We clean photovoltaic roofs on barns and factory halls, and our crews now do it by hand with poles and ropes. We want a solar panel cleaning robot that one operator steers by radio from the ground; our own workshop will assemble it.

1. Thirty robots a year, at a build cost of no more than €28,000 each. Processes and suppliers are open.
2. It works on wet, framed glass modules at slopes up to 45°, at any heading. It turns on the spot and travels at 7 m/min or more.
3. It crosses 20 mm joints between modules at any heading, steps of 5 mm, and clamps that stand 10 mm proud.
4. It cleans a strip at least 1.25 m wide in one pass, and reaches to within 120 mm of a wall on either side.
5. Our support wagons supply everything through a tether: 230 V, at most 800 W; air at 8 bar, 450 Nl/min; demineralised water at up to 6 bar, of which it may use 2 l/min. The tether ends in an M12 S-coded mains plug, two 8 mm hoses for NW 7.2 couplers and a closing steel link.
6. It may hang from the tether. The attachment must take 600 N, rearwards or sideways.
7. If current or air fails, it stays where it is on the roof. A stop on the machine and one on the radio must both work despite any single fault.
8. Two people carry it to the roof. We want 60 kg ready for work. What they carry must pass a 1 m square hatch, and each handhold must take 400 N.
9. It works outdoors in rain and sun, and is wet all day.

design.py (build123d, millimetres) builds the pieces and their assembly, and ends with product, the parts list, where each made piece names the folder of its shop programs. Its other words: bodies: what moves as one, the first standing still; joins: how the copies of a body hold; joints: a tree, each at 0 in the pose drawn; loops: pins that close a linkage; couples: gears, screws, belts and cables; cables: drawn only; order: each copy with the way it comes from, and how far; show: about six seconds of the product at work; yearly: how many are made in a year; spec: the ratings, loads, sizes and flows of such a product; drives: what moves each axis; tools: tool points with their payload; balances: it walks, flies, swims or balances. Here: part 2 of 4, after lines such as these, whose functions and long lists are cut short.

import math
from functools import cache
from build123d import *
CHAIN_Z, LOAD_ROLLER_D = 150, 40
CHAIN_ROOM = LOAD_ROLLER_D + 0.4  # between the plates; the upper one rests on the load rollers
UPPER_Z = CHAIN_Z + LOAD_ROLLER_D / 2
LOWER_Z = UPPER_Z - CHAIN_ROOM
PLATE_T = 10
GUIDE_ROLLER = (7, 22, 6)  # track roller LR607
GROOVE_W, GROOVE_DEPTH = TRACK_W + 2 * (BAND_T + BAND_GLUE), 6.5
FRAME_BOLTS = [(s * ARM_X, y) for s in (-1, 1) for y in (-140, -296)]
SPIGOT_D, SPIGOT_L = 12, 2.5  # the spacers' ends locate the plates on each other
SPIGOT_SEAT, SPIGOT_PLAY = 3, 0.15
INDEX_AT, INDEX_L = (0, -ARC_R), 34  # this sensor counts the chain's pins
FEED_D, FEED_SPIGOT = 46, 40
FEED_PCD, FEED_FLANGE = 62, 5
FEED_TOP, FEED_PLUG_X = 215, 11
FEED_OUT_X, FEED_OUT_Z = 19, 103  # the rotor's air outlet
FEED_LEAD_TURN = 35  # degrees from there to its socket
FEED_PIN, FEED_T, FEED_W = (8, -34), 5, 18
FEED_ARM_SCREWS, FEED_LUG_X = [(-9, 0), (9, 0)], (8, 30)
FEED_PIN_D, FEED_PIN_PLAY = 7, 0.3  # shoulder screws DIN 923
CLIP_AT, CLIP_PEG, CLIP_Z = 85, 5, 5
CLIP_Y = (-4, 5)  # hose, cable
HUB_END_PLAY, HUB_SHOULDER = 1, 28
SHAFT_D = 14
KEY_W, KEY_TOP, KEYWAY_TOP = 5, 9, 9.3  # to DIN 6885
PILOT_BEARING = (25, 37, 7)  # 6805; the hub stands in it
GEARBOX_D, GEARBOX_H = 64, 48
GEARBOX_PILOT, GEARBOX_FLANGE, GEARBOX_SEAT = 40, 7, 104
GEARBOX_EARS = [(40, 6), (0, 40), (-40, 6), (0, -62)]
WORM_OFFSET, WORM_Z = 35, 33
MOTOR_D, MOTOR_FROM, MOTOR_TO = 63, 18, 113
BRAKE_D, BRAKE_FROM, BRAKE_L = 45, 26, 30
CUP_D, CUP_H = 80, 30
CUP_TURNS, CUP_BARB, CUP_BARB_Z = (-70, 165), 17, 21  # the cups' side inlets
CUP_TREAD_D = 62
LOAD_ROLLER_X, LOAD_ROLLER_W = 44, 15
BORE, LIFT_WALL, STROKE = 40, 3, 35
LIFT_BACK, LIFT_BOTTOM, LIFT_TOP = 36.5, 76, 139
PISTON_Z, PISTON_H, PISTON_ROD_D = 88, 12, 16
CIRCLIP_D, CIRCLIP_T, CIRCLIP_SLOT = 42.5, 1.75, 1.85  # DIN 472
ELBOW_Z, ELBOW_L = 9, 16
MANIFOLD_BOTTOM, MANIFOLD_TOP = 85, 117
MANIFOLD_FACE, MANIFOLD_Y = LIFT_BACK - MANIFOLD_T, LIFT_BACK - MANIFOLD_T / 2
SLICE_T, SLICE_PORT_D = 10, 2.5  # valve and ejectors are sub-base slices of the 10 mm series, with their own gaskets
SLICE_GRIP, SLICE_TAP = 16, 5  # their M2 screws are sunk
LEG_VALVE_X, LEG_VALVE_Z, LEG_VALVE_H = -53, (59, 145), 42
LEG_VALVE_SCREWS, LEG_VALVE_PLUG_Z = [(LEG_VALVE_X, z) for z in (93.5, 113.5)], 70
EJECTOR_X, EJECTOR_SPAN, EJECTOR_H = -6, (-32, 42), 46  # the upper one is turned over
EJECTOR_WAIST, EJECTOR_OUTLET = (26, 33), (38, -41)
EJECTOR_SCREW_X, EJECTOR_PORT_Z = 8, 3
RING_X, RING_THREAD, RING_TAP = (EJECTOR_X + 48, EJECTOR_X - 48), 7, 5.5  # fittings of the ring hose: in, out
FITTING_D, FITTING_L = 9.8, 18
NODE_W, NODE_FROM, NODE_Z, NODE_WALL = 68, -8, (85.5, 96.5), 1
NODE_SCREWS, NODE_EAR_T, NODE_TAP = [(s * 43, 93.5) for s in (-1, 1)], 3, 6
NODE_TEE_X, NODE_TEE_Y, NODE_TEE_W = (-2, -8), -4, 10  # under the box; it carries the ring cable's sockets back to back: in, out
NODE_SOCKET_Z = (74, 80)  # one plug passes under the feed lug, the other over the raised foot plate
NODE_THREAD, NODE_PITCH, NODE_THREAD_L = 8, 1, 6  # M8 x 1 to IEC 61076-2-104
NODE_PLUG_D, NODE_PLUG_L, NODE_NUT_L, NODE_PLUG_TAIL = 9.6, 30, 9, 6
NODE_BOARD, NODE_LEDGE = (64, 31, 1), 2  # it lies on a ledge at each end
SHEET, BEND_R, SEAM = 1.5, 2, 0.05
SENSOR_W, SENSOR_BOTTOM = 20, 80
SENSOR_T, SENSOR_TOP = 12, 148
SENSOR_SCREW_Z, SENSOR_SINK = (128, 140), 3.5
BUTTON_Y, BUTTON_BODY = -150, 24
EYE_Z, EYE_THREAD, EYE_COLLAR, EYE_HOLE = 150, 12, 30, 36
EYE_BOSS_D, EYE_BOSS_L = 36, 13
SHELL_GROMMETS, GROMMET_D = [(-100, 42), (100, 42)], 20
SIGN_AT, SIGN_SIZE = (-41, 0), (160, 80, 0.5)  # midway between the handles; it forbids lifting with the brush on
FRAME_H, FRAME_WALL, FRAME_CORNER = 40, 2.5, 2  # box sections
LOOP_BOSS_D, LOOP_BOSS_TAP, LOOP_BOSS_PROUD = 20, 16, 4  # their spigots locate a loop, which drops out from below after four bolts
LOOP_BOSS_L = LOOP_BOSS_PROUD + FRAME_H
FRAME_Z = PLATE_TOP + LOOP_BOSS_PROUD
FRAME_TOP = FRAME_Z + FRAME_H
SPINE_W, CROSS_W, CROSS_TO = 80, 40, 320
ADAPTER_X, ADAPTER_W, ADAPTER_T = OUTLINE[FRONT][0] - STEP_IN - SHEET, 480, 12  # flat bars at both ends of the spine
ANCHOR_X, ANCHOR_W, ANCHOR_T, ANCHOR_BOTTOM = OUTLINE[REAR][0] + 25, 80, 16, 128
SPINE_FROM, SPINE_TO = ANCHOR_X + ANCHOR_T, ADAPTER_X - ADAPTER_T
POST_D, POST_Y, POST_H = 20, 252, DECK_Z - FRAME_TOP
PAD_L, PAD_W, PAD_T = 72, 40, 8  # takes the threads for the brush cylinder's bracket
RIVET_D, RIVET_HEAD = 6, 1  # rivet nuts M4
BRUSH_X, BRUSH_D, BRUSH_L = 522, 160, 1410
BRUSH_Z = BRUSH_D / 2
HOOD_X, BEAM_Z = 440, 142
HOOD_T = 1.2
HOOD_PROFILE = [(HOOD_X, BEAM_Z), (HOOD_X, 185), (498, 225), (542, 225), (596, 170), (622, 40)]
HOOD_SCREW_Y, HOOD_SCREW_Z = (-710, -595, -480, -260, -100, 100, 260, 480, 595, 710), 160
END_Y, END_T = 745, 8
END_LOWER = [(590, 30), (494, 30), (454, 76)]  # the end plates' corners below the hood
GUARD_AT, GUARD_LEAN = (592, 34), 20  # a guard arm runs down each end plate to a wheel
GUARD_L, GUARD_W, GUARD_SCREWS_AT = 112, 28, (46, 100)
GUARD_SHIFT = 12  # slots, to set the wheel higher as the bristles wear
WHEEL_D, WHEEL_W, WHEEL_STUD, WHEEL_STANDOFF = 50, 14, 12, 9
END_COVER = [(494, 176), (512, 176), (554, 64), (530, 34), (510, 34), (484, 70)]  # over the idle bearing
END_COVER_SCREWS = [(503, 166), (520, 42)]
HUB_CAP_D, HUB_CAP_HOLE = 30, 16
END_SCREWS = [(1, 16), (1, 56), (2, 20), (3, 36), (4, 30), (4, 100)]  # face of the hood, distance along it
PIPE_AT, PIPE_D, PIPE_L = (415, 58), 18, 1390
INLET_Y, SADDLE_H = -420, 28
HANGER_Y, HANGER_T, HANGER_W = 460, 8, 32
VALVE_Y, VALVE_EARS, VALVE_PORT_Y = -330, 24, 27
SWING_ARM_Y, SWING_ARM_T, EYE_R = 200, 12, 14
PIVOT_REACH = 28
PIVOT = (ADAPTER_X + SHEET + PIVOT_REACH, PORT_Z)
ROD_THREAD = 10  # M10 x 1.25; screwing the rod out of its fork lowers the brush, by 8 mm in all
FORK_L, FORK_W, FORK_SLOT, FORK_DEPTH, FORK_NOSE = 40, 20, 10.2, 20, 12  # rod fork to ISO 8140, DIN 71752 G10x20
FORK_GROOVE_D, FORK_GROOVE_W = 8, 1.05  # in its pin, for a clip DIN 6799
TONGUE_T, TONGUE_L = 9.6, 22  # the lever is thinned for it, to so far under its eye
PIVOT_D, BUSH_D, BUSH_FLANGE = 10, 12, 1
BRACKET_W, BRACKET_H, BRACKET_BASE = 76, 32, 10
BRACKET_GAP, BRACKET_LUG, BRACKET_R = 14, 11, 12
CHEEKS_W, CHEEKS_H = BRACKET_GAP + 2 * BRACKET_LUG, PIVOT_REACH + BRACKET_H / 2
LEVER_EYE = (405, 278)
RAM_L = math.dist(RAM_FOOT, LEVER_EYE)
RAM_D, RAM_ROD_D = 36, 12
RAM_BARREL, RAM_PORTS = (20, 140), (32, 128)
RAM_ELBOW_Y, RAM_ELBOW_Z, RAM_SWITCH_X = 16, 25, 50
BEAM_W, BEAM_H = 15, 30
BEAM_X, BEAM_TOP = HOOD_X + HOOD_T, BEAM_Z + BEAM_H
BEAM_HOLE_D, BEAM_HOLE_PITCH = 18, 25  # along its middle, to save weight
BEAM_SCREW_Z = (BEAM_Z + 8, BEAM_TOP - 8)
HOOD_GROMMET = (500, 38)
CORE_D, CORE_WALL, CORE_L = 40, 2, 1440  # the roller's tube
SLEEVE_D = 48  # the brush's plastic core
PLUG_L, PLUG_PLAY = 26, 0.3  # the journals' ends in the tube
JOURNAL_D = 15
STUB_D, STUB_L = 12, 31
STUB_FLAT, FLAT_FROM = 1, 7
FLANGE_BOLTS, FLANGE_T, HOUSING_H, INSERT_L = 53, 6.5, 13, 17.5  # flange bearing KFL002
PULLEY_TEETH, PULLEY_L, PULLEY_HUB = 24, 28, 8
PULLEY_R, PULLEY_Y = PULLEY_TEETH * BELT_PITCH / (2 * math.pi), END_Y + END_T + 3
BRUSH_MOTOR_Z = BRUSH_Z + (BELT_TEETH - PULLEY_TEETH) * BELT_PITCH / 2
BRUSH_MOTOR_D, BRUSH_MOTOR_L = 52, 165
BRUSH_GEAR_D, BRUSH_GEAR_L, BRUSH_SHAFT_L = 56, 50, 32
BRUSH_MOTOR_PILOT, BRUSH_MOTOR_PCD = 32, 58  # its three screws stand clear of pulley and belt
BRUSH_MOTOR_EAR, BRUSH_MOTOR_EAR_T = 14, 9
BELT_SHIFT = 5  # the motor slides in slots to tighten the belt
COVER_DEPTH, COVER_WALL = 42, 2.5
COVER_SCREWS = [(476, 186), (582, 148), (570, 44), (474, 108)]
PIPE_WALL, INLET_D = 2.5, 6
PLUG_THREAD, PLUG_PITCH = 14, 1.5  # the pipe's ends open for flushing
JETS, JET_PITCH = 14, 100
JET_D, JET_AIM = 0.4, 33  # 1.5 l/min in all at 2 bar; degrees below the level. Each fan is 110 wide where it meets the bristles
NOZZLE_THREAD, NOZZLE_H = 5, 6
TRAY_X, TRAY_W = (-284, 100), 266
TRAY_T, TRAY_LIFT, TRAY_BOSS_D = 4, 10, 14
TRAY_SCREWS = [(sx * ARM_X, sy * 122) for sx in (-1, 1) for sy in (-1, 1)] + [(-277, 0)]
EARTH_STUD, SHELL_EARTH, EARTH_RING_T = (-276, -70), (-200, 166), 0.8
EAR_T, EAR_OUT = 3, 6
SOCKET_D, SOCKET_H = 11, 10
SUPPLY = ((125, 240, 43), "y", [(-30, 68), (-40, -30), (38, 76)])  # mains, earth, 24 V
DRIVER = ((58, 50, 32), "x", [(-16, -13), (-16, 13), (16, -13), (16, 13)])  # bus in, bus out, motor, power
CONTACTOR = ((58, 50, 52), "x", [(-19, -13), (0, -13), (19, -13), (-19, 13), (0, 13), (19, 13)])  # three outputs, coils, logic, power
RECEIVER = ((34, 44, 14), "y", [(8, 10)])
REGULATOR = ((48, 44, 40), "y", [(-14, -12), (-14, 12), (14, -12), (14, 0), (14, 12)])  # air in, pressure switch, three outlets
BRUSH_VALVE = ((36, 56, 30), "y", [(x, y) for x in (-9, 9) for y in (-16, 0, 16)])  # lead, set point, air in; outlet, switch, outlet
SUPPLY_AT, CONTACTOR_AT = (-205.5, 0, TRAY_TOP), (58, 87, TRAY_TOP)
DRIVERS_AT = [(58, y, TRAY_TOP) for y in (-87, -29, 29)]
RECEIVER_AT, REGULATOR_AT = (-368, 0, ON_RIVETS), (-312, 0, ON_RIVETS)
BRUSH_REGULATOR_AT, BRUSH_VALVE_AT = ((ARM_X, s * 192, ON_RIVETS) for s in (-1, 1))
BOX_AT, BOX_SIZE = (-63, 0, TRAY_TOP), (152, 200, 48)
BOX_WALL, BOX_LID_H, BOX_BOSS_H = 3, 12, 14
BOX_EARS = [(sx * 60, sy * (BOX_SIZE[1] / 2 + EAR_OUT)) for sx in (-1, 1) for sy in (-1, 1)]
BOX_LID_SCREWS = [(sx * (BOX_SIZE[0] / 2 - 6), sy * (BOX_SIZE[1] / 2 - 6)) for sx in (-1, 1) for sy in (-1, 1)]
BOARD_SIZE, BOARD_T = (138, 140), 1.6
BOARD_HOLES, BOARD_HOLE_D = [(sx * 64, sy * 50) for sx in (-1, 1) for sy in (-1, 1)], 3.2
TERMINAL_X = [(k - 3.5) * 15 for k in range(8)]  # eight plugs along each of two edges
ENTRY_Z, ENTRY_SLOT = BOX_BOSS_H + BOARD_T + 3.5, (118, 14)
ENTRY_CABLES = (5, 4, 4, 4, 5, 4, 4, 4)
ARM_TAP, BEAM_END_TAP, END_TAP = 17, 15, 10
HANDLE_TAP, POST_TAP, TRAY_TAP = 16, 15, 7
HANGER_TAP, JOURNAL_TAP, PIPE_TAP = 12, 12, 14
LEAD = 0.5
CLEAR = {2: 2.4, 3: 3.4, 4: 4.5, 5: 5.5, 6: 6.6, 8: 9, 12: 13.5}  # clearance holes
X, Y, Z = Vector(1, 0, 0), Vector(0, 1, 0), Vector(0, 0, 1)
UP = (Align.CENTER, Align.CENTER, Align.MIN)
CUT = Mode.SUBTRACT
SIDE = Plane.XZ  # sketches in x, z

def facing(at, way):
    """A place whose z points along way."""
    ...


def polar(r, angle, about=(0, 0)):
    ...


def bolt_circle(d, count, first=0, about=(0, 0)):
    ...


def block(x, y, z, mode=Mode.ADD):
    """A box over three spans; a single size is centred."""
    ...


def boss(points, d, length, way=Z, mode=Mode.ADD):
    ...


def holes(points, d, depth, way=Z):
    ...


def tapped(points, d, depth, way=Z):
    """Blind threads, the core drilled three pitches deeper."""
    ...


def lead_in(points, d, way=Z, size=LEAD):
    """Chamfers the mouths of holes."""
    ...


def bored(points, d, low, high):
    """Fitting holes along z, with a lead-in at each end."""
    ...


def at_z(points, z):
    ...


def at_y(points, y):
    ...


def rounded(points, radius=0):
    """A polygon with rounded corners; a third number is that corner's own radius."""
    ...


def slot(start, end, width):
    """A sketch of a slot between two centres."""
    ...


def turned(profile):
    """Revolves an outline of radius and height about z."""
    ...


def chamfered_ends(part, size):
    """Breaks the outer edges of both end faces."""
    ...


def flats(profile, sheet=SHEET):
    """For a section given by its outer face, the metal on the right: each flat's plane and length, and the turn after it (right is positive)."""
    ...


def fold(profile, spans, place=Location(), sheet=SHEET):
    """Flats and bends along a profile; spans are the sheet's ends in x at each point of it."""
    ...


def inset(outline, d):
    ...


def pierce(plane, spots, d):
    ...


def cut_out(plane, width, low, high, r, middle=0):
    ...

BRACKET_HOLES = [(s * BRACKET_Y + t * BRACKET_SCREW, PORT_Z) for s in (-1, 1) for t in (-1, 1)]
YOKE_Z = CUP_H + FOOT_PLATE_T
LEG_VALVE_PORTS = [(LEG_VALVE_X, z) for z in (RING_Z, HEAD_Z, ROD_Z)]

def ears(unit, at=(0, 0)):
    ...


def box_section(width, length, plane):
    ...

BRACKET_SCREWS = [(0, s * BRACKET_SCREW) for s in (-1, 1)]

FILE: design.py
SPINE_RIVETS = ears(RECEIVER, RECEIVER_AT) + ears(REGULATOR, REGULATOR_AT)
SPINE_DRAINS = [(SPINE_FROM + 20, 0), (SPINE_TO - 20, 0)]
CROSS_BOLTS = [(0, -y) for _, y in FRAME_BOLTS[:2]]
CROSS_RIVETS = ears(BRUSH_VALVE, (0, BRUSH_VALVE_AT[1]))


def make_spine():
    with BuildPart() as part:
        box_section(SPINE_W, SPINE_TO - SPINE_FROM, Plane.YZ.offset(SPINE_FROM))
        holes(at_z(SPINE_RIVETS, FRAME_H / 2), RIVET_D, FRAME_WALL, -Z)
        holes(at_z(SPINE_DRAINS, -FRAME_H / 2), 6, FRAME_WALL)
    return part.part


def make_cross_arm():
    with BuildPart() as part:
        box_section(CROSS_W, CROSS_TO - SPINE_W / 2, SIDE.offset(-CROSS_TO))
        holes(at_z(CROSS_BOLTS, -FRAME_H / 2), LOOP_BOSS_D, FRAME_H)
        holes(at_z(CROSS_RIVETS, FRAME_H / 2), RIVET_D, FRAME_WALL, -Z)
    return part.part


def make_loop_boss():
    """Welded into both walls of a cross arm, and dressed flush on top of it; its shoulder lies at z = 0, and its spigot above."""
    with BuildPart() as part:
        boss([(0, 0)], LOOP_BOSS_D, LOOP_BOSS_L, -Z)
        boss([(0, 0)], SPIGOT_D - SPIGOT_PLAY, SPIGOT_L)
        chamfer(part.edges().sort_by(Axis.Z)[-1], LEAD)
        tapped([(0, 0, SPIGOT_L)], 6, LOOP_BOSS_TAP, -Z)
    return part.part


ADAPTER_TAPS = [(0, y, z - FRAME_Z) for y, z in BRACKET_HOLES]


def make_adapter():
    with BuildPart() as part:
        block((-ADAPTER_T, 0), ADAPTER_W, (0, FRAME_H))
        holes(ADAPTER_TAPS, 6, ADAPTER_T, -X)  # M6
    return part.part


def make_tether_anchor():
    with BuildPart() as part:
        block((0, ANCHOR_T), ANCHOR_W, (ANCHOR_BOTTOM - EYE_Z, FRAME_TOP - EYE_Z))
        holes([(0, 0, 0)], EYE_THREAD, ANCHOR_T, X)  # M12
    return part.part


def make_eye_boss():
    """Welded to the anchor; the eye bolt's collar seats on it, inside the skirt."""
    with BuildPart() as part:
        Cylinder(EYE_BOSS_D / 2, EYE_BOSS_L, align=UP)
        holes([(0, 0)], CLEAR[EYE_THREAD], EYE_BOSS_L)
    return part.part


def make_deck_post():
    with BuildPart() as part:
        Cylinder(POST_D / 2, POST_H, align=UP)
        tapped([(0, 0, POST_H)], 6, POST_TAP, -Z)
    return part.part


def make_cylinder_pad():
    with BuildPart() as part:
        block(PAD_W, PAD_L, (0, PAD_T))
        holes(BRACKET_SCREWS, 6, PAD_T)  # M6
    return part.part


def make_tray_boss():
    with BuildPart() as part:
        Cylinder(TRAY_BOSS_D / 2, TRAY_LIFT, align=UP)
        tapped([(0, 0, TRAY_LIFT)], 5, TRAY_TAP, -Z)
    return part.part


TRAY_UNITS = [(SUPPLY, SUPPLY_AT), (CONTACTOR, CONTACTOR_AT)] + [(DRIVER, at) for at in DRIVERS_AT]
TRAY_TAPS = [p for unit, at in TRAY_UNITS for p in ears(unit, at)] + [(BOX_AT[0] + x, y) for x, y in BOX_EARS]


def make_tray():
    (rear, front), half = TRAY_X, TRAY_W / 2
    left = [(front, half), (rear + 24, half), (rear, half - 22)]
    with BuildPart() as part:
        extrude(rounded([(x, -y) for x, y in left[::-1]] + left, 8), TRAY_T)
        with BuildSketch():
            with Locations(BOX_AT[:2]):
                RectangleRounded(BOX_SIZE[0] - 40, BOX_SIZE[1] - 40, 12)
            with Locations(SUPPLY_AT[:2]):
                RectangleRounded(SUPPLY[0][0] - 40, SUPPLY[0][1] - 60, 12)
        extrude(amount=TRAY_T, mode=CUT)
        holes(TRAY_SCREWS, 6, TRAY_T)
        holes(TRAY_TAPS + [EARTH_STUD], 4, TRAY_T)  # M4
    return part.part


def make_controller_board():
    with BuildPart() as part:
        Box(*BOARD_SIZE, BOARD_T, align=UP)
        holes(BOARD_HOLES, BOARD_HOLE_D, BOARD_T)
    return part.part


# ---- Brush unit; its plates are drawn flat, with the robot's z as their y
def make_pivot_bracket():
    """A fork on its base at z = 0; the pivot lies along y."""
    with BuildPart() as part:
        block(BRACKET_H, CHEEKS_W, (0, CHEEKS_H))
        fillet(part.edges().filter_by(Axis.Y).group_by(Axis.Z)[-1], BRACKET_R)
        block(BRACKET_H, BRACKET_GAP, (BRACKET_BASE, 2 * PIVOT_REACH), CUT)
        block(BRACKET_H, BRACKET_W, (0, BRACKET_BASE))
        holes(BRACKET_SCREWS, CLEAR[6], BRACKET_BASE)
        holes([(0, 0, PIVOT_REACH)], PIVOT_D, CHEEKS_W, -Y)
        lead_in([(0, -CHEEKS_W / 2, PIVOT_REACH)], PIVOT_D, Y)
        holes([(0, 0, PIVOT_REACH)], 8, CHEEKS_W, Y)  # M8
    return part.part


ARM_TAPS = [(BEAM_X, z, SWING_ARM_T / 2) for z in BEAM_SCREW_Z]


TONGUE_STEP = (SWING_ARM_T - TONGUE_T) / 2


def beam_plate(outline, eye):
    """A plate that stands on the back of the brush beam and ends in an eye."""
    extrude(rounded([(BEAM_X - 26, BEAM_Z, 8), (BEAM_X, BEAM_Z), (BEAM_X, BEAM_TOP), *outline]), SWING_ARM_T)
    boss([eye], 2 * EYE_R, SWING_ARM_T)
    tapped(ARM_TAPS, 6, ARM_TAP, -X)


def make_swing_arm():
    x, z = PIVOT
    with BuildPart() as part:
        beam_plate([(x + 24, z + EYE_R, 14), (x, z + EYE_R), (x, z - EYE_R), (x + 10, z - EYE_R, 6)], PIVOT)
        bored([PIVOT], BUSH_D, 0, SWING_ARM_T)
    return part.part


def make_lift_lever():
    x, z = LEVER_EYE
    with BuildPart() as part:
        beam_plate([(x + EYE_R, z - 60, 60), (x + EYE_R, z), (x - EYE_R, z), (x - EYE_R, z - 70, 60)], LEVER_EYE)
        for low in (0, SWING_ARM_T - TONGUE_STEP):
            block((x - 2 * EYE_R, x + 2 * EYE_R), (z - TONGUE_L, z + 2 * EYE_R), (low, low + TONGUE_STEP), CUT)
        bored([LEVER_EYE], BUSH_D, TONGUE_STEP, SWING_ARM_T - TONGUE_STEP)
    return part.part


BEAM_FEET = (-SWING_ARM_Y, 0, SWING_ARM_Y)
BEAM_MIDDLE = BEAM_X + BEAM_W / 2
HOOD_HOLE_Y = (*HOOD_SCREW_Y, VALVE_Y - VALVE_EARS, VALVE_Y + VALVE_EARS)
BEAM_CROSS_HOLES = [(BEAM_X, y, z) for y in BEAM_FEET for z in BEAM_SCREW_Z]
BEAM_HOOD_TAPS = [(BEAM_X, y, HOOD_SCREW_Z) for y in HOOD_HOLE_Y]
BEAM_HANGER_HOLES = [(BEAM_MIDDLE, s * HANGER_Y, BEAM_TOP) for s in (-1, 1)]
BEAM_END_HOLES = [(BEAM_MIDDLE, z) for z in BEAM_SCREW_Z]


def between(stations, pitch, margin):
    """As many places at a pitch as fit midway between each two stations."""
    return [(a + b + (2 * k + 1 - count) * pitch) / 2 for a, b in zip(stations, stations[1:])
            for count in [math.floor((b - a - 2 * margin) / pitch) + 1] for k in range(count)]


BEAM_HOLES = [(BEAM_X, y, BEAM_Z + BEAM_H / 2)
              for y in between(sorted([*BEAM_FEET, *HOOD_HOLE_Y, -HANGER_Y, HANGER_Y]), BEAM_HOLE_PITCH, BEAM_HOLE_D - 1)]


def make_brush_beam():
    with BuildPart() as part:
        block((BEAM_X, BEAM_X + BEAM_W), 2 * END_Y, (BEAM_Z, BEAM_TOP))
        holes(BEAM_HOLES, BEAM_HOLE_D, BEAM_W, X)
        holes(BEAM_CROSS_HOLES, CLEAR[6], BEAM_W, X)
        holes(BEAM_HOOD_TAPS, 4, BEAM_W, X)  # M4
        holes(BEAM_HANGER_HOLES, CLEAR[5], BEAM_H, -Z)
        for s in (-1, 1):
            tapped(at_y(BEAM_END_HOLES, s * END_Y), 6, BEAM_END_TAP, -s * Y)
    return part.part


HOOD_PLACE = Rot(0, 0, -90)  # the hood is drawn along x
HOOD_FLATS = [plane for plane, _, _ in flats(HOOD_PROFILE, HOOD_T)]
HOOD_HALF = END_Y + END_T
HOOD_HOLES = [(0, [(-y, HOOD_SCREW_Z - BEAM_Z) for y in HOOD_HOLE_Y], 5), (1, [(-HOOD_GROMMET[0], HOOD_GROMMET[1])], GROMMET_D)]
HOOD_HOLES += [(flat, [(s * (END_Y + END_T / 2), along) for s in (-1, 1)], CLEAR[4]) for flat, along in END_SCREWS]
HOOD_NOTCH, HOOD_SPANS = (SWING_ARM_T + 3, BEAM_H + 4), [(-HOOD_HALF - 2, HOOD_HALF + 2)] * len(HOOD_PROFILE)


def make_hood():
    with BuildPart() as part:
        fold(HOOD_PROFILE, HOOD_SPANS, sheet=HOOD_T)
        for flat, spots, d in HOOD_HOLES:
            pierce(HOOD_FLATS[flat], spots, d)
        for y in BEAM_FEET:
            cut_out(HOOD_FLATS[0], HOOD_NOTCH[0], -5, HOOD_NOTCH[1], 2, -y)
    return part.part


def end_outline(smaller=0):
    """The inside of the hood, closed round the roller's axis."""
    ends = [(p.from_local_coords((0, s, -HOOD_T))) for p, s in ((HOOD_FLATS[0], 0), (HOOD_FLATS[-1], flats(HOOD_PROFILE, HOOD_T)[-1][1]))]
    under_hood = inset(HOOD_PROFILE[::-1], HOOD_T)[-2:0:-1]
    corners = [(ends[0].Y, ends[0].Z - 4), *under_hood, (ends[1].Y, ends[1].Z), *END_LOWER][::-1]
    return rounded(inset(corners, smaller), 8 - smaller)


# Point on the end plate's edge, and the way out of it, for each screw through the hood
UNDER_HOOD = [(HOOD_FLATS[flat].from_local_coords((0, along, -HOOD_T)), HOOD_FLATS[flat].z_dir) for flat, along in END_SCREWS]
END_TAPS = [(Vector(p.Y, p.Z, END_T / 2), Vector(way.Y, way.Z, 0)) for p, way in UNDER_HOOD]
FLANGE_TAPS = bolt_circle(FLANGE_BOLTS, 2, 0, (BRUSH_X, BRUSH_Z))
BRUSH_MOTOR_SCREWS = [polar(BRUSH_MOTOR_PCD / 2, angle, (BRUSH_X, BRUSH_MOTOR_Z)) for angle in (0, 180, 270)]
GUARD_TAPS = [polar(along, 90 + GUARD_LEAN, GUARD_AT) for along in GUARD_SCREWS_AT]
AXLE_HOLE = JOURNAL_D + 3


def end_plate():
    extrude(end_outline(), END_T)
    holes([(BRUSH_X, BRUSH_Z)], AXLE_HOLE, END_T)
    holes(FLANGE_TAPS, 6, END_T)  # M6
    holes(GUARD_TAPS, 5, END_T)  # M5
    holes(BEAM_END_HOLES, CLEAR[6], END_T)
    for point, way in END_TAPS:
        tapped([point], 4, END_TAP, -way)


def make_idle_end_plate():
    with BuildPart() as part:
        end_plate()
        extrude(slot(*(polar(s * GUARD_SHIFT, 90 + GUARD_LEAN, GUARD_AT) for s in (-1, 1)), WHEEL_STUD + 2), END_T, mode=CUT)
        holes(END_COVER_SCREWS, 4, END_T)  # M4
    return part.part


def make_drive_end_plate():
    with BuildPart() as part:
        end_plate()
        for (x, z), width in [((BRUSH_X, BRUSH_MOTOR_Z), BRUSH_MOTOR_PILOT + 0.5), *((p, 6) for p in BRUSH_MOTOR_SCREWS)]:
            extrude(slot((x, z - BELT_SHIFT / 2), (x, z + BELT_SHIFT / 2), width), END_T, mode=CUT)
        holes(COVER_SCREWS, 4, END_T)  # M4
    return part.part


def make_guard_arm():
    """Along x from its wheel."""
    with BuildPart() as part:
        extrude(slot((0, 0), (GUARD_L, 0), GUARD_W), END_T)
        holes([(0, 0)], 6, END_T)  # M6
        for along in GUARD_SCREWS_AT:
            extrude(slot((along - GUARD_SHIFT, 0), (along, 0), 6), END_T, mode=CUT)
    return part.part


def make_end_cover():
    with BuildPart() as part:
        extrude(rounded(END_COVER, 6), SHEET)
        holes([(BRUSH_X, BRUSH_Z)], HUB_CAP_HOLE, SHEET)
        holes(END_COVER_SCREWS, CLEAR[4], SHEET)
    return part.part


def make_belt_cover():
    """Open towards z = 0, its closed face below."""
    with BuildPart() as part:
        extrude(end_outline(), -COVER_DEPTH)
        chamfer(part.faces().sort_by(Axis.Z)[0].edges(), 1.5)
        extrude(end_outline(COVER_WALL), COVER_WALL - COVER_DEPTH, mode=CUT)
        boss(BEAM_END_HOLES, 13, 5, -Z, CUT)  # clears the beam's screws
        boss(COVER_SCREWS, 14, COVER_DEPTH - 2, -Z)
        holes(COVER_SCREWS, 5, COVER_DEPTH, -Z)
        holes(at_z(COVER_SCREWS, -4), 9, COVER_DEPTH, -Z)
    return part.part


CORE_SCREW_Y = CORE_L / 2 - 9


def make_roller_tube():
    with BuildPart() as part:
        Cylinder(CORE_D / 2, CORE_L)
        Cylinder(CORE_D / 2 - CORE_WALL, CORE_L, mode=CUT)
        holes([(0, 0, s * CORE_SCREW_Y) for s in (-1, 1)], CLEAR[5], CORE_D, X)
    return part.part


JOURNAL_L = END_Y + END_T / 2 - CORE_L / 2
COLLAR_T, JOURNAL_SCREW_Z = 3, CORE_SCREW_Y - CORE_L / 2


def journal(stub):
    """Plugs the roller's tube, whose end lies at z = 0."""
    with BuildPart() as part:
        boss([(0, 0)], CORE_D - 2 * CORE_WALL - PLUG_PLAY, PLUG_L, -Z)
        boss([(0, 0)], JOURNAL_D, JOURNAL_L)
        if stub:
            boss([(0, 0, JOURNAL_L)], STUB_D, stub)
        chamfered_ends(part, 1)
        boss([(0, 0)], CORE_D, COLLAR_T)
        tapped([(CORE_D / 2 - CORE_WALL, 0, JOURNAL_SCREW_Z)], 5, JOURNAL_TAP, -X)
        if stub:
            block((STUB_D / 2 - STUB_FLAT, STUB_D), STUB_D, (JOURNAL_L + FLAT_FROM, JOURNAL_L + stub), CUT)
    return part.part


def make_idle_journal():
    return journal(0)


def make_drive_journal():
    return journal(STUB_L)


JET_Y = [(k - (JETS - 1) / 2) * JET_PITCH for k in range(JETS)]
JET_WAY = Vector(math.cos(math.radians(JET_AIM)), 0, -math.sin(math.radians(JET_AIM)))


def make_spray_pipe():
    with BuildPart() as part:
        boss([(0, -PIPE_L / 2, 0)], PIPE_D, PIPE_L, Y)
        holes([(0, -PIPE_L / 2, 0)], PIPE_D - 2 * PIPE_WALL, PIPE_L, Y)
        holes([(0, y, 0) for y in JET_Y], NOZZLE_THREAD, PIPE_D, JET_WAY)  # M5
        holes([(0, INLET_Y, 0)], INLET_D, PIPE_D, Z)
        for s in (-1, 1):
            holes([(0, s * PIPE_L / 2, 0)], PLUG_THREAD, PIPE_TAP, -s * Y)  # M14 x 1.5
    return part.part


def make_pipe_hanger():
    x, z = PIPE_AT
    half, front = HANGER_W / 2, BEAM_X + BEAM_W - 1
    with BuildPart() as part:
        extrude(rounded([(x - half, z - half, 10), (x + half, z - half, 10), (x + half, z + 36, 20), (front, BEAM_Z - 14, 8),
                         (front, BEAM_Z), (BEAM_X - 6, BEAM_Z), (x - half, z + 30, 20)]), HANGER_T)
        holes([PIPE_AT], PIPE_D + 0.4, HANGER_T)
        holes([(x, z, HANGER_T / 2)], 4, HANGER_W, -X)  # M4
        tapped([(BEAM_MIDDLE, BEAM_Z, HANGER_T / 2)], 5, HANGER_TAP, -Y)
    return part.part


# ---- Bought parts
CAP_HEADS = {2: (3.8, 1.5), 3: (5.5, 2.5), 4: (7, 3), 5: (8.5, 4), 6: (10, 5)}  # ISO 4762: head, key
BUTTON_HEADS = {4: (7.6, 2.2, 2.5), 5: (9.5, 2.75, 3), 6: (10.5, 3.3, 4), 8: (14, 4.4, 5)}  # ISO 7380: head, height, key


def hexagon(at, way, across, length, mode=Mode.ADD):
    with BuildSketch(facing(at, way)) as sketch:
        RegularPolygon(across / 2, 6, major_radius=False)
    extrude(sketch.sketch, length, mode=mode)


@cache
def make_cap_screw(d, length):
    head, key = CAP_HEADS[d]
    with BuildPart() as part:
        turned([(0, -length), (d / 2 - 0.5, -length), (d / 2, 0.5 - length), (d / 2, 0), (head / 2, 0), (head / 2, 0.9 * d),
                (head / 2 - 0.1 * d, d), (0, d)])
        hexagon((0, 0, d), -Z, key, 0.55 * d, CUT)
    return part.part

@cache
def make_button_screw(d, length):
    head, high, key = BUTTON_HEADS[d]
    with BuildPart() as part:
        with BuildSketch(SIDE):
            with BuildLine():
                Polyline((0.4 * head / 2 + 0.3, high), (0, high), (0, -length), (d / 2 - 0.5, -length), (d / 2, 0.5 - length), (d / 2, 0),
                         (head / 2, 0), (head / 2, 0.15 * high))
                RadiusArc((head / 2, 0.15 * high), (0.4 * head / 2 + 0.3, high), -0.55 * head)
            make_face()
        revolve(axis=Axis.Z)
        hexagon((0, 0, high), -Z, key, 0.6 * high, CUT)
    return part.part


def make_set_screw(d, length):
    with BuildPart() as part:
        turned([(0, -length), (d / 2 - 0.5, -length), (d / 2, 0.5 - length), (d / 2, 0), (0, 0)])
        hexagon((0, 0, 0), -Z, d / 2, 0.4 * length, CUT)
    return part.part


def make_pivot_bolt():
    """Shoulder screw ISO 7379."""
    shoulder = BRACKET_LUG + BRACKET_GAP
    with BuildPart() as part:
        boss([(0, 0)], 16, 7)
        boss([(0, 0)], PIVOT_D - 0.04, shoulder, -Z)
        boss([(0, 0)], 8, shoulder + 13, -Z)
        hexagon((0, 0, 7), -Z, 5, 4, CUT)
    return part.part


def make_ring(bore, d, width):
    """Bearings, seals, washers and magnets."""
    with BuildPart() as part:
        Cylinder(d / 2, width, align=UP)
        if bore:
            holes([(0, 0)], bore, width)
    return part.part


def make_guide_roller():
    # One ring here, though its thick, crowned outer ring rolls on the wear bands
    bore, d, width = GUIDE_ROLLER
    with BuildPart() as part:
        Cylinder(d / 2, width, align=UP)
        chamfered_ends(part, LEAD)
        holes([(0, 0)], bore, width)
    return part.part


def make_pilot_bearing(inner):
    bore, d, width = PILOT_BEARING
    return make_ring(bore, 30.9, width) if inner else make_ring(31, d, width)


def make_bush(bore, d, length, flange):
    """Its flange stands on z = 0."""
    with BuildPart() as part:
        boss([(0, 0)], d, length, -Z)
        boss([(0, 0)], flange, BUSH_FLANGE)
        holes([(0, 0, BUSH_FLANGE)], bore, length + BUSH_FLANGE, -Z)
    return part.part


def make_clinch_nut():
    with BuildPart() as part:
        boss([(0, 0)], 7.9, 2)
        boss([(0, 0)], 5.4, 0.9, -Z)
        holes([(0, 0, 2)], 4, 3, -Z)
    return part.part


def make_rivet_nut():
    """As set, with its collar behind the wall."""
    with BuildPart() as part:
        boss([(0, 0)], 9, RIVET_HEAD)
        boss([(0, 0)], RIVET_D, 8.7, -Z)
        boss([(0, 0, -FRAME_WALL)], 8, 1.2, -Z)
        holes([(0, 0, RIVET_HEAD)], 4, 10, -Z)
        holes([(0, 0, RIVET_HEAD)], 4.7, RIVET_HEAD + 4.2, -Z)
    return part.part


def make_panel_nut():
    with BuildPart() as part:
        hexagon((0, 0, 0), Z, 19, 4)
        holes([(0, 0)], 16, 4)
    return part.part


def make_grommet():
    with BuildPart() as part:
        r = GROMMET_D / 2
        turned([(r - 3, 3), (r + 3, 3, 2), (r + 3, 0), (r, 0), (r, -SHEET), (r + 1, -SHEET), (r - 0.5, -SHEET - 3), (r - 3, -SHEET - 3)])
    return part.part


def make_lid_sign():
    # Its print is left out
    with BuildPart() as part:
        Box(*SIGN_SIZE, align=UP)
        fillet(part.edges().filter_by(Axis.Z), 5)
    return part.part


MAINS_TAIL, MAINS_PLUG_TOP = 14, 38


def make_mains_inlet():
    with BuildPart() as part:
        boss([(0, 0)], 16, 9, -Z)
        boss([(0, 0)], 12, MAINS_TAIL, -Z)
        hexagon((0, 0, 0), Z, 19, 4)
        boss([(0, 0)], 12, 14)
    return part.part


def make_mains_plug():
    with BuildPart() as part:
        turned([(6, 5), (9, 5), (9, MAINS_PLUG_TOP - 8, 3), (6, MAINS_PLUG_TOP), (0, MAINS_PLUG_TOP), (0, 14), (6, 14)])
    return part.part


def make_load_roller():
    # Tyre, bearing and stud are drawn as one piece
    with BuildPart() as part:
        boss([(0, 0, 1)], LOAD_ROLLER_D, LOAD_ROLLER_W)
        fillet(part.edges().filter_by(GeomType.CIRCLE), 0.5)
        boss([(0, 0)], 10, 1)
        boss([(0, 0)], 6, 8, -Z)
        hexagon((0, 0, 1 + LOAD_ROLLER_W), -Z, 4, 4, CUT)
    return part.part


def make_guard_wheel():
    # Tyre, bearing and stud are drawn as one piece
    with BuildPart() as part:
        boss([(0, 0, WHEEL_STANDOFF)], WHEEL_D, WHEEL_W)
        fillet(part.edges().filter_by(GeomType.CIRCLE), 4)
        boss([(0, 0)], WHEEL_STUD, WHEEL_STANDOFF)
        boss([(0, 0)], 6, END_T, -Z)
        hexagon((0, 0, WHEEL_STANDOFF + WHEEL_W), -Z, 4, 4, CUT)
    return part.part


def make_hub_cap():
    with BuildPart() as part:
        r, tip = HUB_CAP_HOLE / 2 - 0.2, -SHEET - 2.5
        turned([(0, 3), (HUB_CAP_D / 2, 2, 1), (HUB_CAP_D / 2, 0), (r, 0), (r, -SHEET), (r + 0.6, -SHEET), (r - 0.2, tip), (r - 0.8, tip),
                (r - 0.8, 0.5), (0, 1.5)])
        for size in ((4, 2 * HUB_CAP_HOLE), (2 * HUB_CAP_HOLE, 4)):
            block(*size, (tip, 0), CUT)
    return part.part


def make_nozzle():
    """On its sealing washer at z = 0; the slit that spreads the fan lies along y."""
    with BuildPart() as part:
        hexagon((0, 0, 0), Z, 7, NOZZLE_H)
        boss([(0, 0)], NOZZLE_THREAD, 4, -Z)
        holes([(0, 0, -4)], 2.5, NOZZLE_H + 2)
        holes([(0, 0)], JET_D, NOZZLE_H)
        block(0.6, 9, (NOZZLE_H - 1, NOZZLE_H), CUT)
    return part.part


PISTON_STUD = 12


def make_piston():
    """With bonded lips, buffers and magnet, on its stud."""
    r, h = BORE / 2, PISTON_H
    with BuildPart() as part:
        turned([(0, -PISTON_STUD), (4, -PISTON_STUD), (4, 0), (13, 0), (13, 1.5), (r - 1, 1.5), (r - 1, 3), (r, 4), (r, h - 4), (r - 1, h - 3),
                (r - 1, h - 1.5), (13, h - 1.5), (13, h), (0, h)])
        hexagon((0, 0, h), -Z, 5, 5, CUT)
    return part.part


def make_o_ring(bore, cord):
    with BuildPart() as part:
        Torus((bore + cord) / 2, cord / 2)
    return part.part


def make_circlip():
    """Sprung into its groove."""
    r = CIRCLIP_D / 2
    with BuildPart() as part:
        Cylinder(r, CIRCLIP_T, align=UP)
        holes([(0, -0.8)], CIRCLIP_D - 6.2, CIRCLIP_T)
        lugs = [(s * 6.5, 3.5 - r) for s in (-1, 1)]
        boss(lugs, 4.6, CIRCLIP_T)
        holes(lugs, 2.5, CIRCLIP_T)
        block(7, (-r, 0), (0, CIRCLIP_T), CUT)
    return part.part


def make_air_elbow():
    """Its outlet points along -x."""
    with BuildPart() as part:
        boss([(0, 0)], 5, 3.5, -Z)
        hexagon((0, 0, 0), Z, 8, 4)
        boss([(0, 0, 4)], 9, ELBOW_Z + 1)
        boss([(0, 0, ELBOW_Z)], 8, ELBOW_L, -X)
        holes([(0, 0, -3.5)], 2, ELBOW_Z + 4.5)
        holes([(0, 0, ELBOW_Z)], 2.5, ELBOW_L, -X)
    return part.part


def make_ring_fitting():
    """Round, and tightened by a key through its bore."""
    with BuildPart() as part:
        boss([(0, 0)], FITTING_D, FITTING_L)
        boss([(0, 0)], RING_THREAD, 4, -Z)
        holes([(0, 0, -4)], 4.1, FITTING_L)
        holes([(0, 0, FITTING_L)], 6, 15, -Z)
    return part.part


def make_blanking_plug():
    """Shuts the last foot's fitting, whose mouth lies at z = 0."""
    with BuildPart() as part:
        boss([(0, 0)], 6, 15, -Z)
        boss([(0, 0)], 8, 10)
    return part.part


def slice_screw_holes(points, way, height):
    holes(points, CLEAR[2], height, way)
    holes([Vector(p) + way * SLICE_GRIP for p in points], 4.2, height, way)


def make_leg_valve():
    """On its plate of check valves, with a pilot at each end."""
    (low, high), across, top = LEG_VALVE_Z, (LEG_VALVE_X - SLICE_T / 2, LEG_VALVE_X + SLICE_T / 2), LIFT_BACK + LEG_VALVE_H
    with BuildPart() as part:
        block(across, (LIFT_BACK, top), (low + 20, high - 20))
        block(across, (LIFT_BACK + 10, top - 2), LEG_VALVE_Z)
        boss([(LEG_VALVE_X, LIFT_BACK, LEG_VALVE_PLUG_Z)], 7, 10, Y)
        holes(at_y(LEG_VALVE_PORTS, LIFT_BACK), SLICE_PORT_D, 6, Y)
        slice_screw_holes(at_y(LEG_VALVE_SCREWS, LIFT_BACK), Y, LEG_VALVE_H)
    return part.part


def make_ejector():
    """On the manifold at y = 0; its pilots at one end, its filter and swivel outlet at the other."""
    (x, y), (waist_w, waist_h), thick = EJECTOR_OUTLET, EJECTOR_WAIST, (-SLICE_T, 0)
    with BuildPart() as part:
        block(EJECTOR_SPAN, (-EJECTOR_H, 0), thick)
        block(waist_w, (-EJECTOR_H, -waist_h), thick, CUT)
        block((x - 3, EJECTOR_SPAN[1]), (-EJECTOR_H, y + 5), thick, CUT)
        boss([EJECTOR_OUTLET], 8, SLICE_T, -Z)
        holes([(0, 0, -EJECTOR_PORT_Z)], SLICE_PORT_D, 6, -Y)
        slice_screw_holes([(s * EJECTOR_SCREW_X, 0, -SLICE_T / 2) for s in (-1, 1)], -Y, EJECTOR_H)
    return part.part


NODE_FLOOR = (0, (NODE_FROM + MANIFOLD_FACE) / 2, NODE_Z[0] + NODE_WALL + NODE_LEDGE)
NODE_SOCKETS = [(Vector(x, NODE_TEE_Y, z), way) for x, z, way in zip(NODE_TEE_X, NODE_SOCKET_Z, (X, -X))]


def make_node_box():
    # The resin that fills it over the board is left out
    with BuildPart() as part:
        block(NODE_W, (NODE_FROM, MANIFOLD_FACE), NODE_Z)
        block(2 * NODE_SCREWS[1][0] + 8, (MANIFOLD_FACE - NODE_EAR_T, MANIFOLD_FACE), NODE_Z)
        with Locations((0, NODE_TEE_Y)):
            block(NODE_TEE_X, NODE_TEE_W, (NODE_SOCKET_Z[0] - NODE_TEE_W / 2, NODE_Z[0]))
        for socket, way in NODE_SOCKETS:
            boss([socket], NODE_THREAD, NODE_THREAD_L, way)
        for ledge in (0, NODE_LEDGE):
            block(NODE_W - 2 * (NODE_WALL + ledge), (NODE_FROM + NODE_WALL, MANIFOLD_FACE - NODE_WALL), (NODE_FLOOR[2] - ledge, NODE_Z[1]), CUT)
        holes(at_y(NODE_SCREWS, MANIFOLD_FACE), CLEAR[3], NODE_EAR_T, -Y)
    return part.part


def make_node_plug():
    """Moulded on the ring cable; its nut's face lies at z = 0."""
    # The nut turns on the body; both are drawn as one piece
    r, tail = NODE_PLUG_D / 2, NODE_PLUG_TAIL / 2
    with BuildPart() as part:
        turned([(0, 0), (r, 0), (r, 2 * NODE_NUT_L), (tail, NODE_PLUG_L), (0, NODE_PLUG_L)])
        holes([(0, 0)], NODE_THREAD, NODE_THREAD_L)
    return part.part


def make_node_cap():
    """Shuts the last foot's free socket."""
    with BuildPart() as part:
        boss([(0, 0)], NODE_PLUG_D, NODE_NUT_L)
        holes([(0, 0)], NODE_THREAD, NODE_THREAD_L)
    return part.part


def make_suction_cup():
    """With a side inlet along x; its grooved tread carries the load and cuts through the water film."""
    r, tread = CUP_D / 2, CUP_TREAD_D / 2
    with BuildPart() as part:
        turned([(0, 0), (tread, 0), (tread + 1, 3), (r - 2, 0), (r, 0), (r, 2), (r - 12, 11, 20), (9, 16, 2), (9, CUP_H),
                (4, CUP_H), (4, YOKE_Z), (0, YOKE_Z)])
        with PolarLocations(0, 3, angular_range=180):
            Box(CUP_TREAD_D + 1, 2, 1.5, align=UP, mode=CUT)
        boss([(0, 0, CUP_BARB_Z)], 6, CUP_BARB, X)
        holes([(0, 0, 0)], 4, CUP_BARB_Z + 2)
        holes([(0, 0, CUP_BARB_Z)], 2.5, CUP_BARB, X)
    return part.part


def make_feed_pin():
    """Shoulder screw DIN 923, its shoulder on z = 0."""
    shoulder = FEED_T + FEED_PIN_PLAY
    with BuildPart() as part:
        boss([(0, 0)], 5, 7, -Z)
        boss([(0, 0)], FEED_PIN_D, shoulder)
        boss([(0, 0, shoulder)], 11, 2.7)
        block(12, 1.2, (shoulder + 1.4, shoulder + 3), CUT)
    return part.part


def make_hose_clip():
    """Holds the feed's hose and cable along x; its peg snaps through the link."""
    with BuildPart() as part:
        block(10, 18, (0, 2 * CLIP_Z))
        boss([(0, 0)], CLIP_PEG, FEED_T, -Z)
        with Locations(facing((0, 0, -FEED_T), -Z)):
            Cone(CLIP_PEG / 2 + 0.4, CLIP_PEG / 2 - 0.5, 2, align=UP)
        block(1.2, 8, (-FEED_T - 2, 0), CUT)
        for y, d in zip(CLIP_Y, (6, 4)):
            holes([(-5, y, CLIP_Z)], d, 10, X)
            block(10, (y - d / 3, y + d / 3), (CLIP_Z, 2 * CLIP_Z), CUT)
    return part.part


MOTOR_PLUG = (20 - MOTOR_TO, -WORM_OFFSET, WORM_Z + MOTOR_D / 2 + SOCKET_H)


def make_loop_motor():
    """Worm gearbox on its face at z = 0, with the motor and its encoder at one end of the worm and the brake at the other."""
    with BuildPart() as part:
        boss([(0, 0)], GEARBOX_D, GEARBOX_H)
        fillet(part.edges().sort_by(Axis.Z)[-1], 6)
        boss([(0, 0)], GEARBOX_PILOT - 0.05, 4, -Z)
        chamfer(part.edges().sort_by(Axis.Z)[0], LEAD)
        for ear in GEARBOX_EARS:
            extrude(slot((0, 0), ear, 16), GEARBOX_FLANGE)
        boss([(BRAKE_FROM, -WORM_OFFSET, WORM_Z)], 34, BRAKE_FROM + MOTOR_FROM, -X)
        boss([(BRAKE_FROM, -WORM_OFFSET, WORM_Z)], BRAKE_D, BRAKE_L, X)
        boss([(-MOTOR_FROM, -WORM_OFFSET, WORM_Z)], MOTOR_D, MOTOR_TO - MOTOR_FROM, -X)
        boss([MOTOR_PLUG], 16, SOCKET_H + 5, -Z)
        holes([(0, 0, -4)], SHAFT_D + 6.05, 44)
        holes(GEARBOX_EARS, CLEAR[5], GEARBOX_FLANGE)
    return part.part


def make_loop_motor_shaft():
    with BuildPart() as part:
        boss([(0, 0, LOWER_Z)], SHAFT_D, CHAIN_ROOM)
        chamfered_ends(part, 1)
        boss([(0, 0, UPPER_Z - HUB_END_PLAY / 2)], SHAFT_D + 6, PLATE_T + 40)
        block((0, KEY_TOP), KEY_W, (CHAIN_Z - 14, CHAIN_Z + 14))
    return part.part


def make_feed_stator():
    """Air union with a six-way slip ring, on its flange at z = 0."""
    with BuildPart() as part:
        boss([(0, 0)], FEED_PCD + 12, FEED_FLANGE)
        boss([(0, 0)], FEED_D, FEED_TOP - LOWER_Z)
        boss([(0, 0)], FEED_SPIGOT, PLATE_T, -Z)
        boss([(s * FEED_PLUG_X, 0, FEED_TOP - LOWER_Z) for s in (-1, 1)], 13, SOCKET_H)
        holes([(0, 0, -PLATE_T)], 24.05, 70)
        holes(bolt_circle(FEED_PCD, 3, 90), CLEAR[5], FEED_FLANGE)
    return part.part


def make_feed_rotor():
    low, bottom = FEED_OUT_Z - LOWER_Z, MANIFOLD_BOTTOM - LOWER_Z
    with BuildPart() as part:
        boss([(0, 0, bottom)], 32, -PLATE_T - bottom - 0.5)
        holes(at_z(FEED_ARM_SCREWS, bottom), 4, 8)  # M4
        boss([(0, 0, low)], 24, 60 - low)
        boss([(0, 0, low)], 11, FEED_OUT_X, X)
        boss([(0, 0, low)], 8, FEED_OUT_X, Vector(polar(1, FEED_LEAD_TURN)))
    return part.part


def make_index_sensor():
    with BuildPart() as part:
        boss([(0, 0)], 8, INDEX_L)
        hexagon((0, 0, PLATE_T - GROOVE_DEPTH - 0.3), Z, 13, 4)
    return part.part


def make_edge_sensor():
    with BuildPart() as part:
        block(SENSOR_W, (0, SENSOR_T), (SENSOR_BOTTOM, SENSOR_TOP))
        fillet(part.edges().filter_by(Axis.Z), 2)
        holes([(0, SENSOR_T / 2, SENSOR_BOTTOM)], 8, 1)
        for d, depth in ((CLEAR[4], SENSOR_T), (8.5, SENSOR_SINK)):
            holes([(0, SENSOR_T, z) for z in SENSOR_SCREW_Z], d, depth, -Y)
    return part.part


def make_sealed_unit(unit):
    # Supply, drivers, contactor, radio and air parts are drawn as plain housings
    (length, width, height), axis, plugs = unit
    with BuildPart() as part:
        Box(length, width, height, align=UP)
        fillet(part.edges().filter_by(Axis.Z), 4)
        reach = 4 * EAR_OUT - 2
        block(*((length + reach, 16) if axis == "x" else (16, width + reach)), (0, EAR_T))
        holes(ears(unit), CLEAR[4], EAR_T)
        boss(at_z(plugs, height), SOCKET_D, SOCKET_H)
    return part.part


def make_control_box():
    length, width, height = BOX_SIZE
    with BuildPart() as part:
        Box(length, width, height, align=UP)
        fillet(part.edges().filter_by(Axis.Z), 5)
        block(length - 2 * BOX_WALL, width - 2 * BOX_WALL, (BOX_WALL, height), CUT)
        boss(BOX_LID_SCREWS, 10, height)
        holes(at_z(BOX_LID_SCREWS, height), 4, 10, -Z)
        boss(BOARD_HOLES, 7, BOX_BOSS_H)
        holes(at_z(BOARD_HOLES, BOX_BOSS_H), 3, 9, -Z)
        for x, y in BOX_EARS:
            block((x - 7, x + 7), (y - EAR_OUT - 1, y + EAR_OUT + 1), (0, EAR_T))
        holes(BOX_EARS, CLEAR[4], EAR_T)
        block(ENTRY_SLOT[0], 2 * width, (ENTRY_Z - ENTRY_SLOT[1] / 2, ENTRY_Z + ENTRY_SLOT[1] / 2), CUT)
    return part.part


def make_control_box_lid():
    length, width, _ = BOX_SIZE
    with BuildPart() as part:
        Box(length, width, BOX_LID_H, align=UP)
        fillet(part.edges().filter_by(Axis.Z), 5)
        block(length - 2 * BOX_WALL, width - 2 * BOX_WALL, (0, BOX_LID_H - BOX_WALL), CUT)
        boss(BOX_LID_SCREWS, 10, BOX_LID_H)
        holes(BOX_LID_SCREWS, CLEAR[4], BOX_LID_H)
    return part.part


def make_cable_entry():
    """A rubber strip that snaps into the box's wall, whose outer face lies at y = 0.

    The plugs go through the wall's slot first; each lead is then pressed in through its slit, which the slot squeezes shut.
    """
    length, height = ENTRY_SLOT
    with BuildPart() as part:
        block(length, (-BOX_WALL, 0), height)
        block(length + 2, (0, 1.5), height + 4)
        block(length + 1, (-BOX_WALL - 1, -BOX_WALL), height + 1)
        for x, d in zip(TERMINAL_X, ENTRY_CABLES):
            holes([(x, 2, 0)], d, 8, -Y)
            block((x - 0.1, x + 0.1), 12, (0, height), CUT)
    return part.part


COUPLER_L, COUPLER_TAIL = 46, 22


def make_coupler():
    with BuildPart() as part:
        hexagon((0, 0, 0), Z, 22, 9)
        boss([(0, 0)], 18, COUPLER_L - 2)
        boss([(0, 0)], 16, 10, -Z)
        boss([(0, 0)], 13, COUPLER_TAIL, -Z)
        holes([(0, 0, -COUPLER_TAIL)], 8, COUPLER_L + COUPLER_TAIL)
    return part.part


def make_coupler_sleeve():
    with BuildPart() as part:
        turned([(9, 24), (13, 24, 1.5), (13, COUPLER_L, 3), (4, COUPLER_L), (4, COUPLER_L - 2), (9, COUPLER_L - 2)])
    return part.part


def make_stop_button():
    with BuildPart() as part:
        turned([(0, -BUTTON_BODY), (7, -BUTTON_BODY), (7, -10), (8, -10), (8, 0), (12, 0), (12, 8), (15, 10), (15, 20, 4), (0, 21)])
    return part.part


EYE_X, EYE_NECK, EYE_RING, EYE_WIRE = ANCHOR_X - EYE_BOSS_L, 12, 16, 5
EYE_MIDDLE = (EYE_X - EYE_NECK - EYE_RING, 0, EYE_Z)
TETHER_D, TETHER_SLEEVE = 25, 45
TETHER_END = Vector(-572, 0, 178)
TETHER_WAY = Vector(-0.62, -0.16, -0.77).normalized()


def make_eye_bolt():
    # Its ring swivels into the pull, and is drawn fixed
    with BuildPart() as part:
        boss([(0, 0)], EYE_COLLAR, EYE_NECK)
        boss([(0, 0)], EYE_THREAD, EYE_BOSS_L + ANCHOR_T, -Z)
        with Locations(Location((0, 0, EYE_NECK + EYE_RING), (90, 0, 0))):
            Torus(EYE_RING, EYE_WIRE)
    return part.part


def make_tether_end():
    """The sleeve at which the tether splits, with the link that takes its pull; drawn from the middle of the eye."""
    # The link opens by a screw gate, and is drawn closed
    end = TETHER_END - Vector(EYE_MIDDLE)
    start = Vector(EYE_WIRE - EYE_RING, 0, 0)
    way = (end + 8 * TETHER_WAY - start).normalized()
    length = (end + 8 * TETHER_WAY - start).length - 8
    link = Plane(start, x_dir=way, z_dir=way.cross(Z.cross(way)))
    with BuildPart() as part:
        with BuildLine(link):
            FilletPolyline((-3.2, -11), (length, -11), (length, 11), (-3.2, 11), radius=10, close=True)
        with BuildSketch(Plane(link.from_local_coords((length / 2, 11, 0)), z_dir=way)):
            Circle(3)
        sweep()
        boss([end], TETHER_D + 4, TETHER_SLEEVE, TETHER_WAY)
    return part.part


def make_ram_barrel():
    """Along x from its rear eye."""
    start, end = RAM_BARREL
    with BuildPart() as part:
        boss([(start, 0, 0)], RAM_D, end - start, X)
        boss([(end, 0, 0)], 22, 14, X)
        boss([(0, 0.2 - BRACKET_GAP / 2, 0)], 24, BRACKET_GAP - 0.4, Y)
        block((0, start), BRACKET_GAP - 0.4, 24)
        boss([(x, 0, 0) for x in RAM_PORTS], SOCKET_D + 2, RAM_ELBOW_Z + 7)
        boss([(x, 0, RAM_ELBOW_Z) for x in RAM_PORTS], SOCKET_D, RAM_ELBOW_Y, Y)
        block((RAM_SWITCH_X - 5, RAM_SWITCH_X + 15), (0, RAM_D / 2 + 6), 8)  # switch for the raised brush
        holes([(0, -BRACKET_GAP, 0)], PIVOT_D + 0.04, 2 * BRACKET_GAP, Y)
        holes([(start + 15, 0, 0)], RAM_ROD_D + 0.05, end, X)
    return part.part


ROD_THREAD_AT = (-FORK_L - 7, -FORK_L + 15)


def make_ram_rod():
    """The pin of its fork lies at the origin."""
    start, end = ROD_THREAD_AT
    with BuildPart() as part:
        boss([(start, 0, 0)], RAM_ROD_D, RAM_L + start - RAM_BARREL[0] - 55, -X)
        boss([(start, 0, 0)], ROD_THREAD, end - start, X)
    return part.part


def make_rod_fork():
    with BuildPart() as part:
        block((15 - FORK_L, FORK_NOSE), FORK_W, FORK_W)
        chamfer(part.edges().filter_by(Axis.Y).group_by(Axis.X)[-1], 4)
        boss([(-FORK_L, 0, 0)], 18, FORK_L - FORK_DEPTH, X)
        block((-FORK_DEPTH, FORK_NOSE), FORK_SLOT, FORK_W, CUT)
        holes([(-FORK_L, 0, 0)], ROD_THREAD, FORK_L - FORK_DEPTH, X)
        holes([(0, -FORK_W / 2, 0)], PIVOT_D, FORK_W, Y)
    return part.part


FORK_GROOVE_Z = -FORK_W - 0.3 - FORK_GROOVE_W


def make_fork_pin():
    """Its head on z = 0."""
    with BuildPart() as part:
        boss([(0, 0)], PIVOT_D - 0.04, FORK_W + 4, -Z)
        chamfered_ends(part, LEAD)
        holes([(0, 0, FORK_GROOVE_Z)], PIVOT_D, FORK_GROOVE_W)
        boss([(0, 0)], FORK_GROOVE_D, FORK_W + 4, -Z)
        boss([(0, 0)], 14, 2)
    return part.part


def make_fork_clip():
    """Open towards -y."""
    with BuildPart() as part:
        Cylinder(8, 1, align=UP)
        holes([(0, 0)], FORK_GROOVE_D, 1)
        block(6.5, (-8, 0), (0, 1), CUT)
    return part.part


def make_fork_nut():
    with BuildPart() as part:
        hexagon((0, 0, 0), Z, 16, 5)
        holes([(0, 0)], ROD_THREAD, 5)
    return part.part


def make_brush_sleeve():
    """Rows of nylon tufts in a plastic core. The heads of the journals' screws key it: in a hole at the drive end, and in an open slot
    at the idle end, so that it grows and shrinks freely."""
    with BuildPart() as part:
        with BuildSketch():
            Circle(BRUSH_D / 2)  # the bristles as one solid
            with PolarLocations(BRUSH_D / 2, 12, 15):
                Rectangle(20, 1, mode=CUT)
        extrude(amount=BRUSH_L / 2, both=True)
        Cylinder(SLEEVE_D / 2, CORE_L)
        Cylinder(CORE_D / 2 + 0.15, CORE_L, mode=CUT)
        holes([(0, 0, s * z) for s, z in ((1, CORE_SCREW_Y), (-1, CORE_SCREW_Y - 7))], 9, SLEEVE_D / 2 + 2, X)
        block((0, SLEEVE_D / 2 + 2), 9, (-CORE_L, 7 - CORE_SCREW_Y), CUT)
    return part.part


def make_bearing_housing():
    with BuildPart() as part:
        extrude(rounded([(-39.8, 0, 7), (0, -24.7, 21), (39.8, 0, 7), (0, 24.7, 21)]), FLANGE_T)
        boss([(0, 0)], 37, HOUSING_H)
        turned_bore = [(0, 0), (10, 0), (10, 2), (14.03, 2), (14.03, HOUSING_H - 2), (12.2, HOUSING_H - 2), (12.2, HOUSING_H),
                       (0, HOUSING_H)]
        revolve(SIDE * rounded(turned_bore), Axis.Z, mode=CUT)
        holes(bolt_circle(FLANGE_BOLTS, 2), 7, FLANGE_T)
    return part.part


INSERT_SET_Z = INSERT_L - 2.3


def make_bearing_ring():
    with BuildPart() as part:
        boss([(0, 0, 2.05)], 28, HOUSING_H - 4.1)
        boss([(0, 0, 2.05)], 24, INSERT_L - 2.05)
        holes([(0, 0)], JOURNAL_D, INSERT_L)
        holes([(0, 0, INSERT_SET_Z)], 4, 12, -Y)
    return part.part


BRUSH_MOTOR_EARS = [(z - BRUSH_MOTOR_Z, x - BRUSH_X) for x, z in BRUSH_MOTOR_SCREWS]


def make_brush_motor():
    with BuildPart() as part:
        boss([(0, 0)], BRUSH_MOTOR_D, BRUSH_MOTOR_L, -Z)
        boss([(0, 0)], BRUSH_GEAR_D, BRUSH_GEAR_L, -Z)
        for ear in BRUSH_MOTOR_EARS:
            extrude(slot((0, 0), ear, BRUSH_MOTOR_EAR), -BRUSH_MOTOR_EAR_T)
        boss([(0, 0)], BRUSH_MOTOR_PILOT, 4)
        boss([(0, 0, -BRUSH_MOTOR_L)], 16, SOCKET_H, -Z)
        holes([(0, 0, 4)], STUB_D + 0.05, 34, -Z)
        holes(BRUSH_MOTOR_EARS, 5, BRUSH_MOTOR_EAR_T, -Z)
    return part.part


def make_brush_motor_shaft():
    with BuildPart() as part:
        boss([(0, 0, BRUSH_SHAFT_L)], STUB_D, BRUSH_SHAFT_L + 30, -Z)
        block((STUB_D / 2 - STUB_FLAT, STUB_D), STUB_D, (BRUSH_SHAFT_L - 25, BRUSH_SHAFT_L), CUT)
    return part.part


BELT_LAND, BELT_BACK, BELT_TOOTH_D = 0.57, 1.2, 3


def make_pulley():
    with BuildPart() as part:
        with BuildSketch(Plane.XY.offset(PULLEY_HUB)):
            Circle(PULLEY_R - BELT_LAND)
            with PolarLocations(PULLEY_R - BELT_LAND - 0.5, PULLEY_TEETH):
                Circle(BELT_TOOTH_D / 2 + 0.15, mode=CUT)
        extrude(amount=PULLEY_L - PULLEY_HUB)
        boss([(0, 0, PULLEY_HUB), (0, 0, PULLEY_L - 1.5)], 42, 1.5)
        boss([(0, 0)], 27, PULLEY_HUB)
        holes([(0, 0)], STUB_D, PULLEY_L)
        for way in (X, Y):
            holes([(0, 0, PULLEY_HUB / 2)], 5, 14, way)
    return part.part
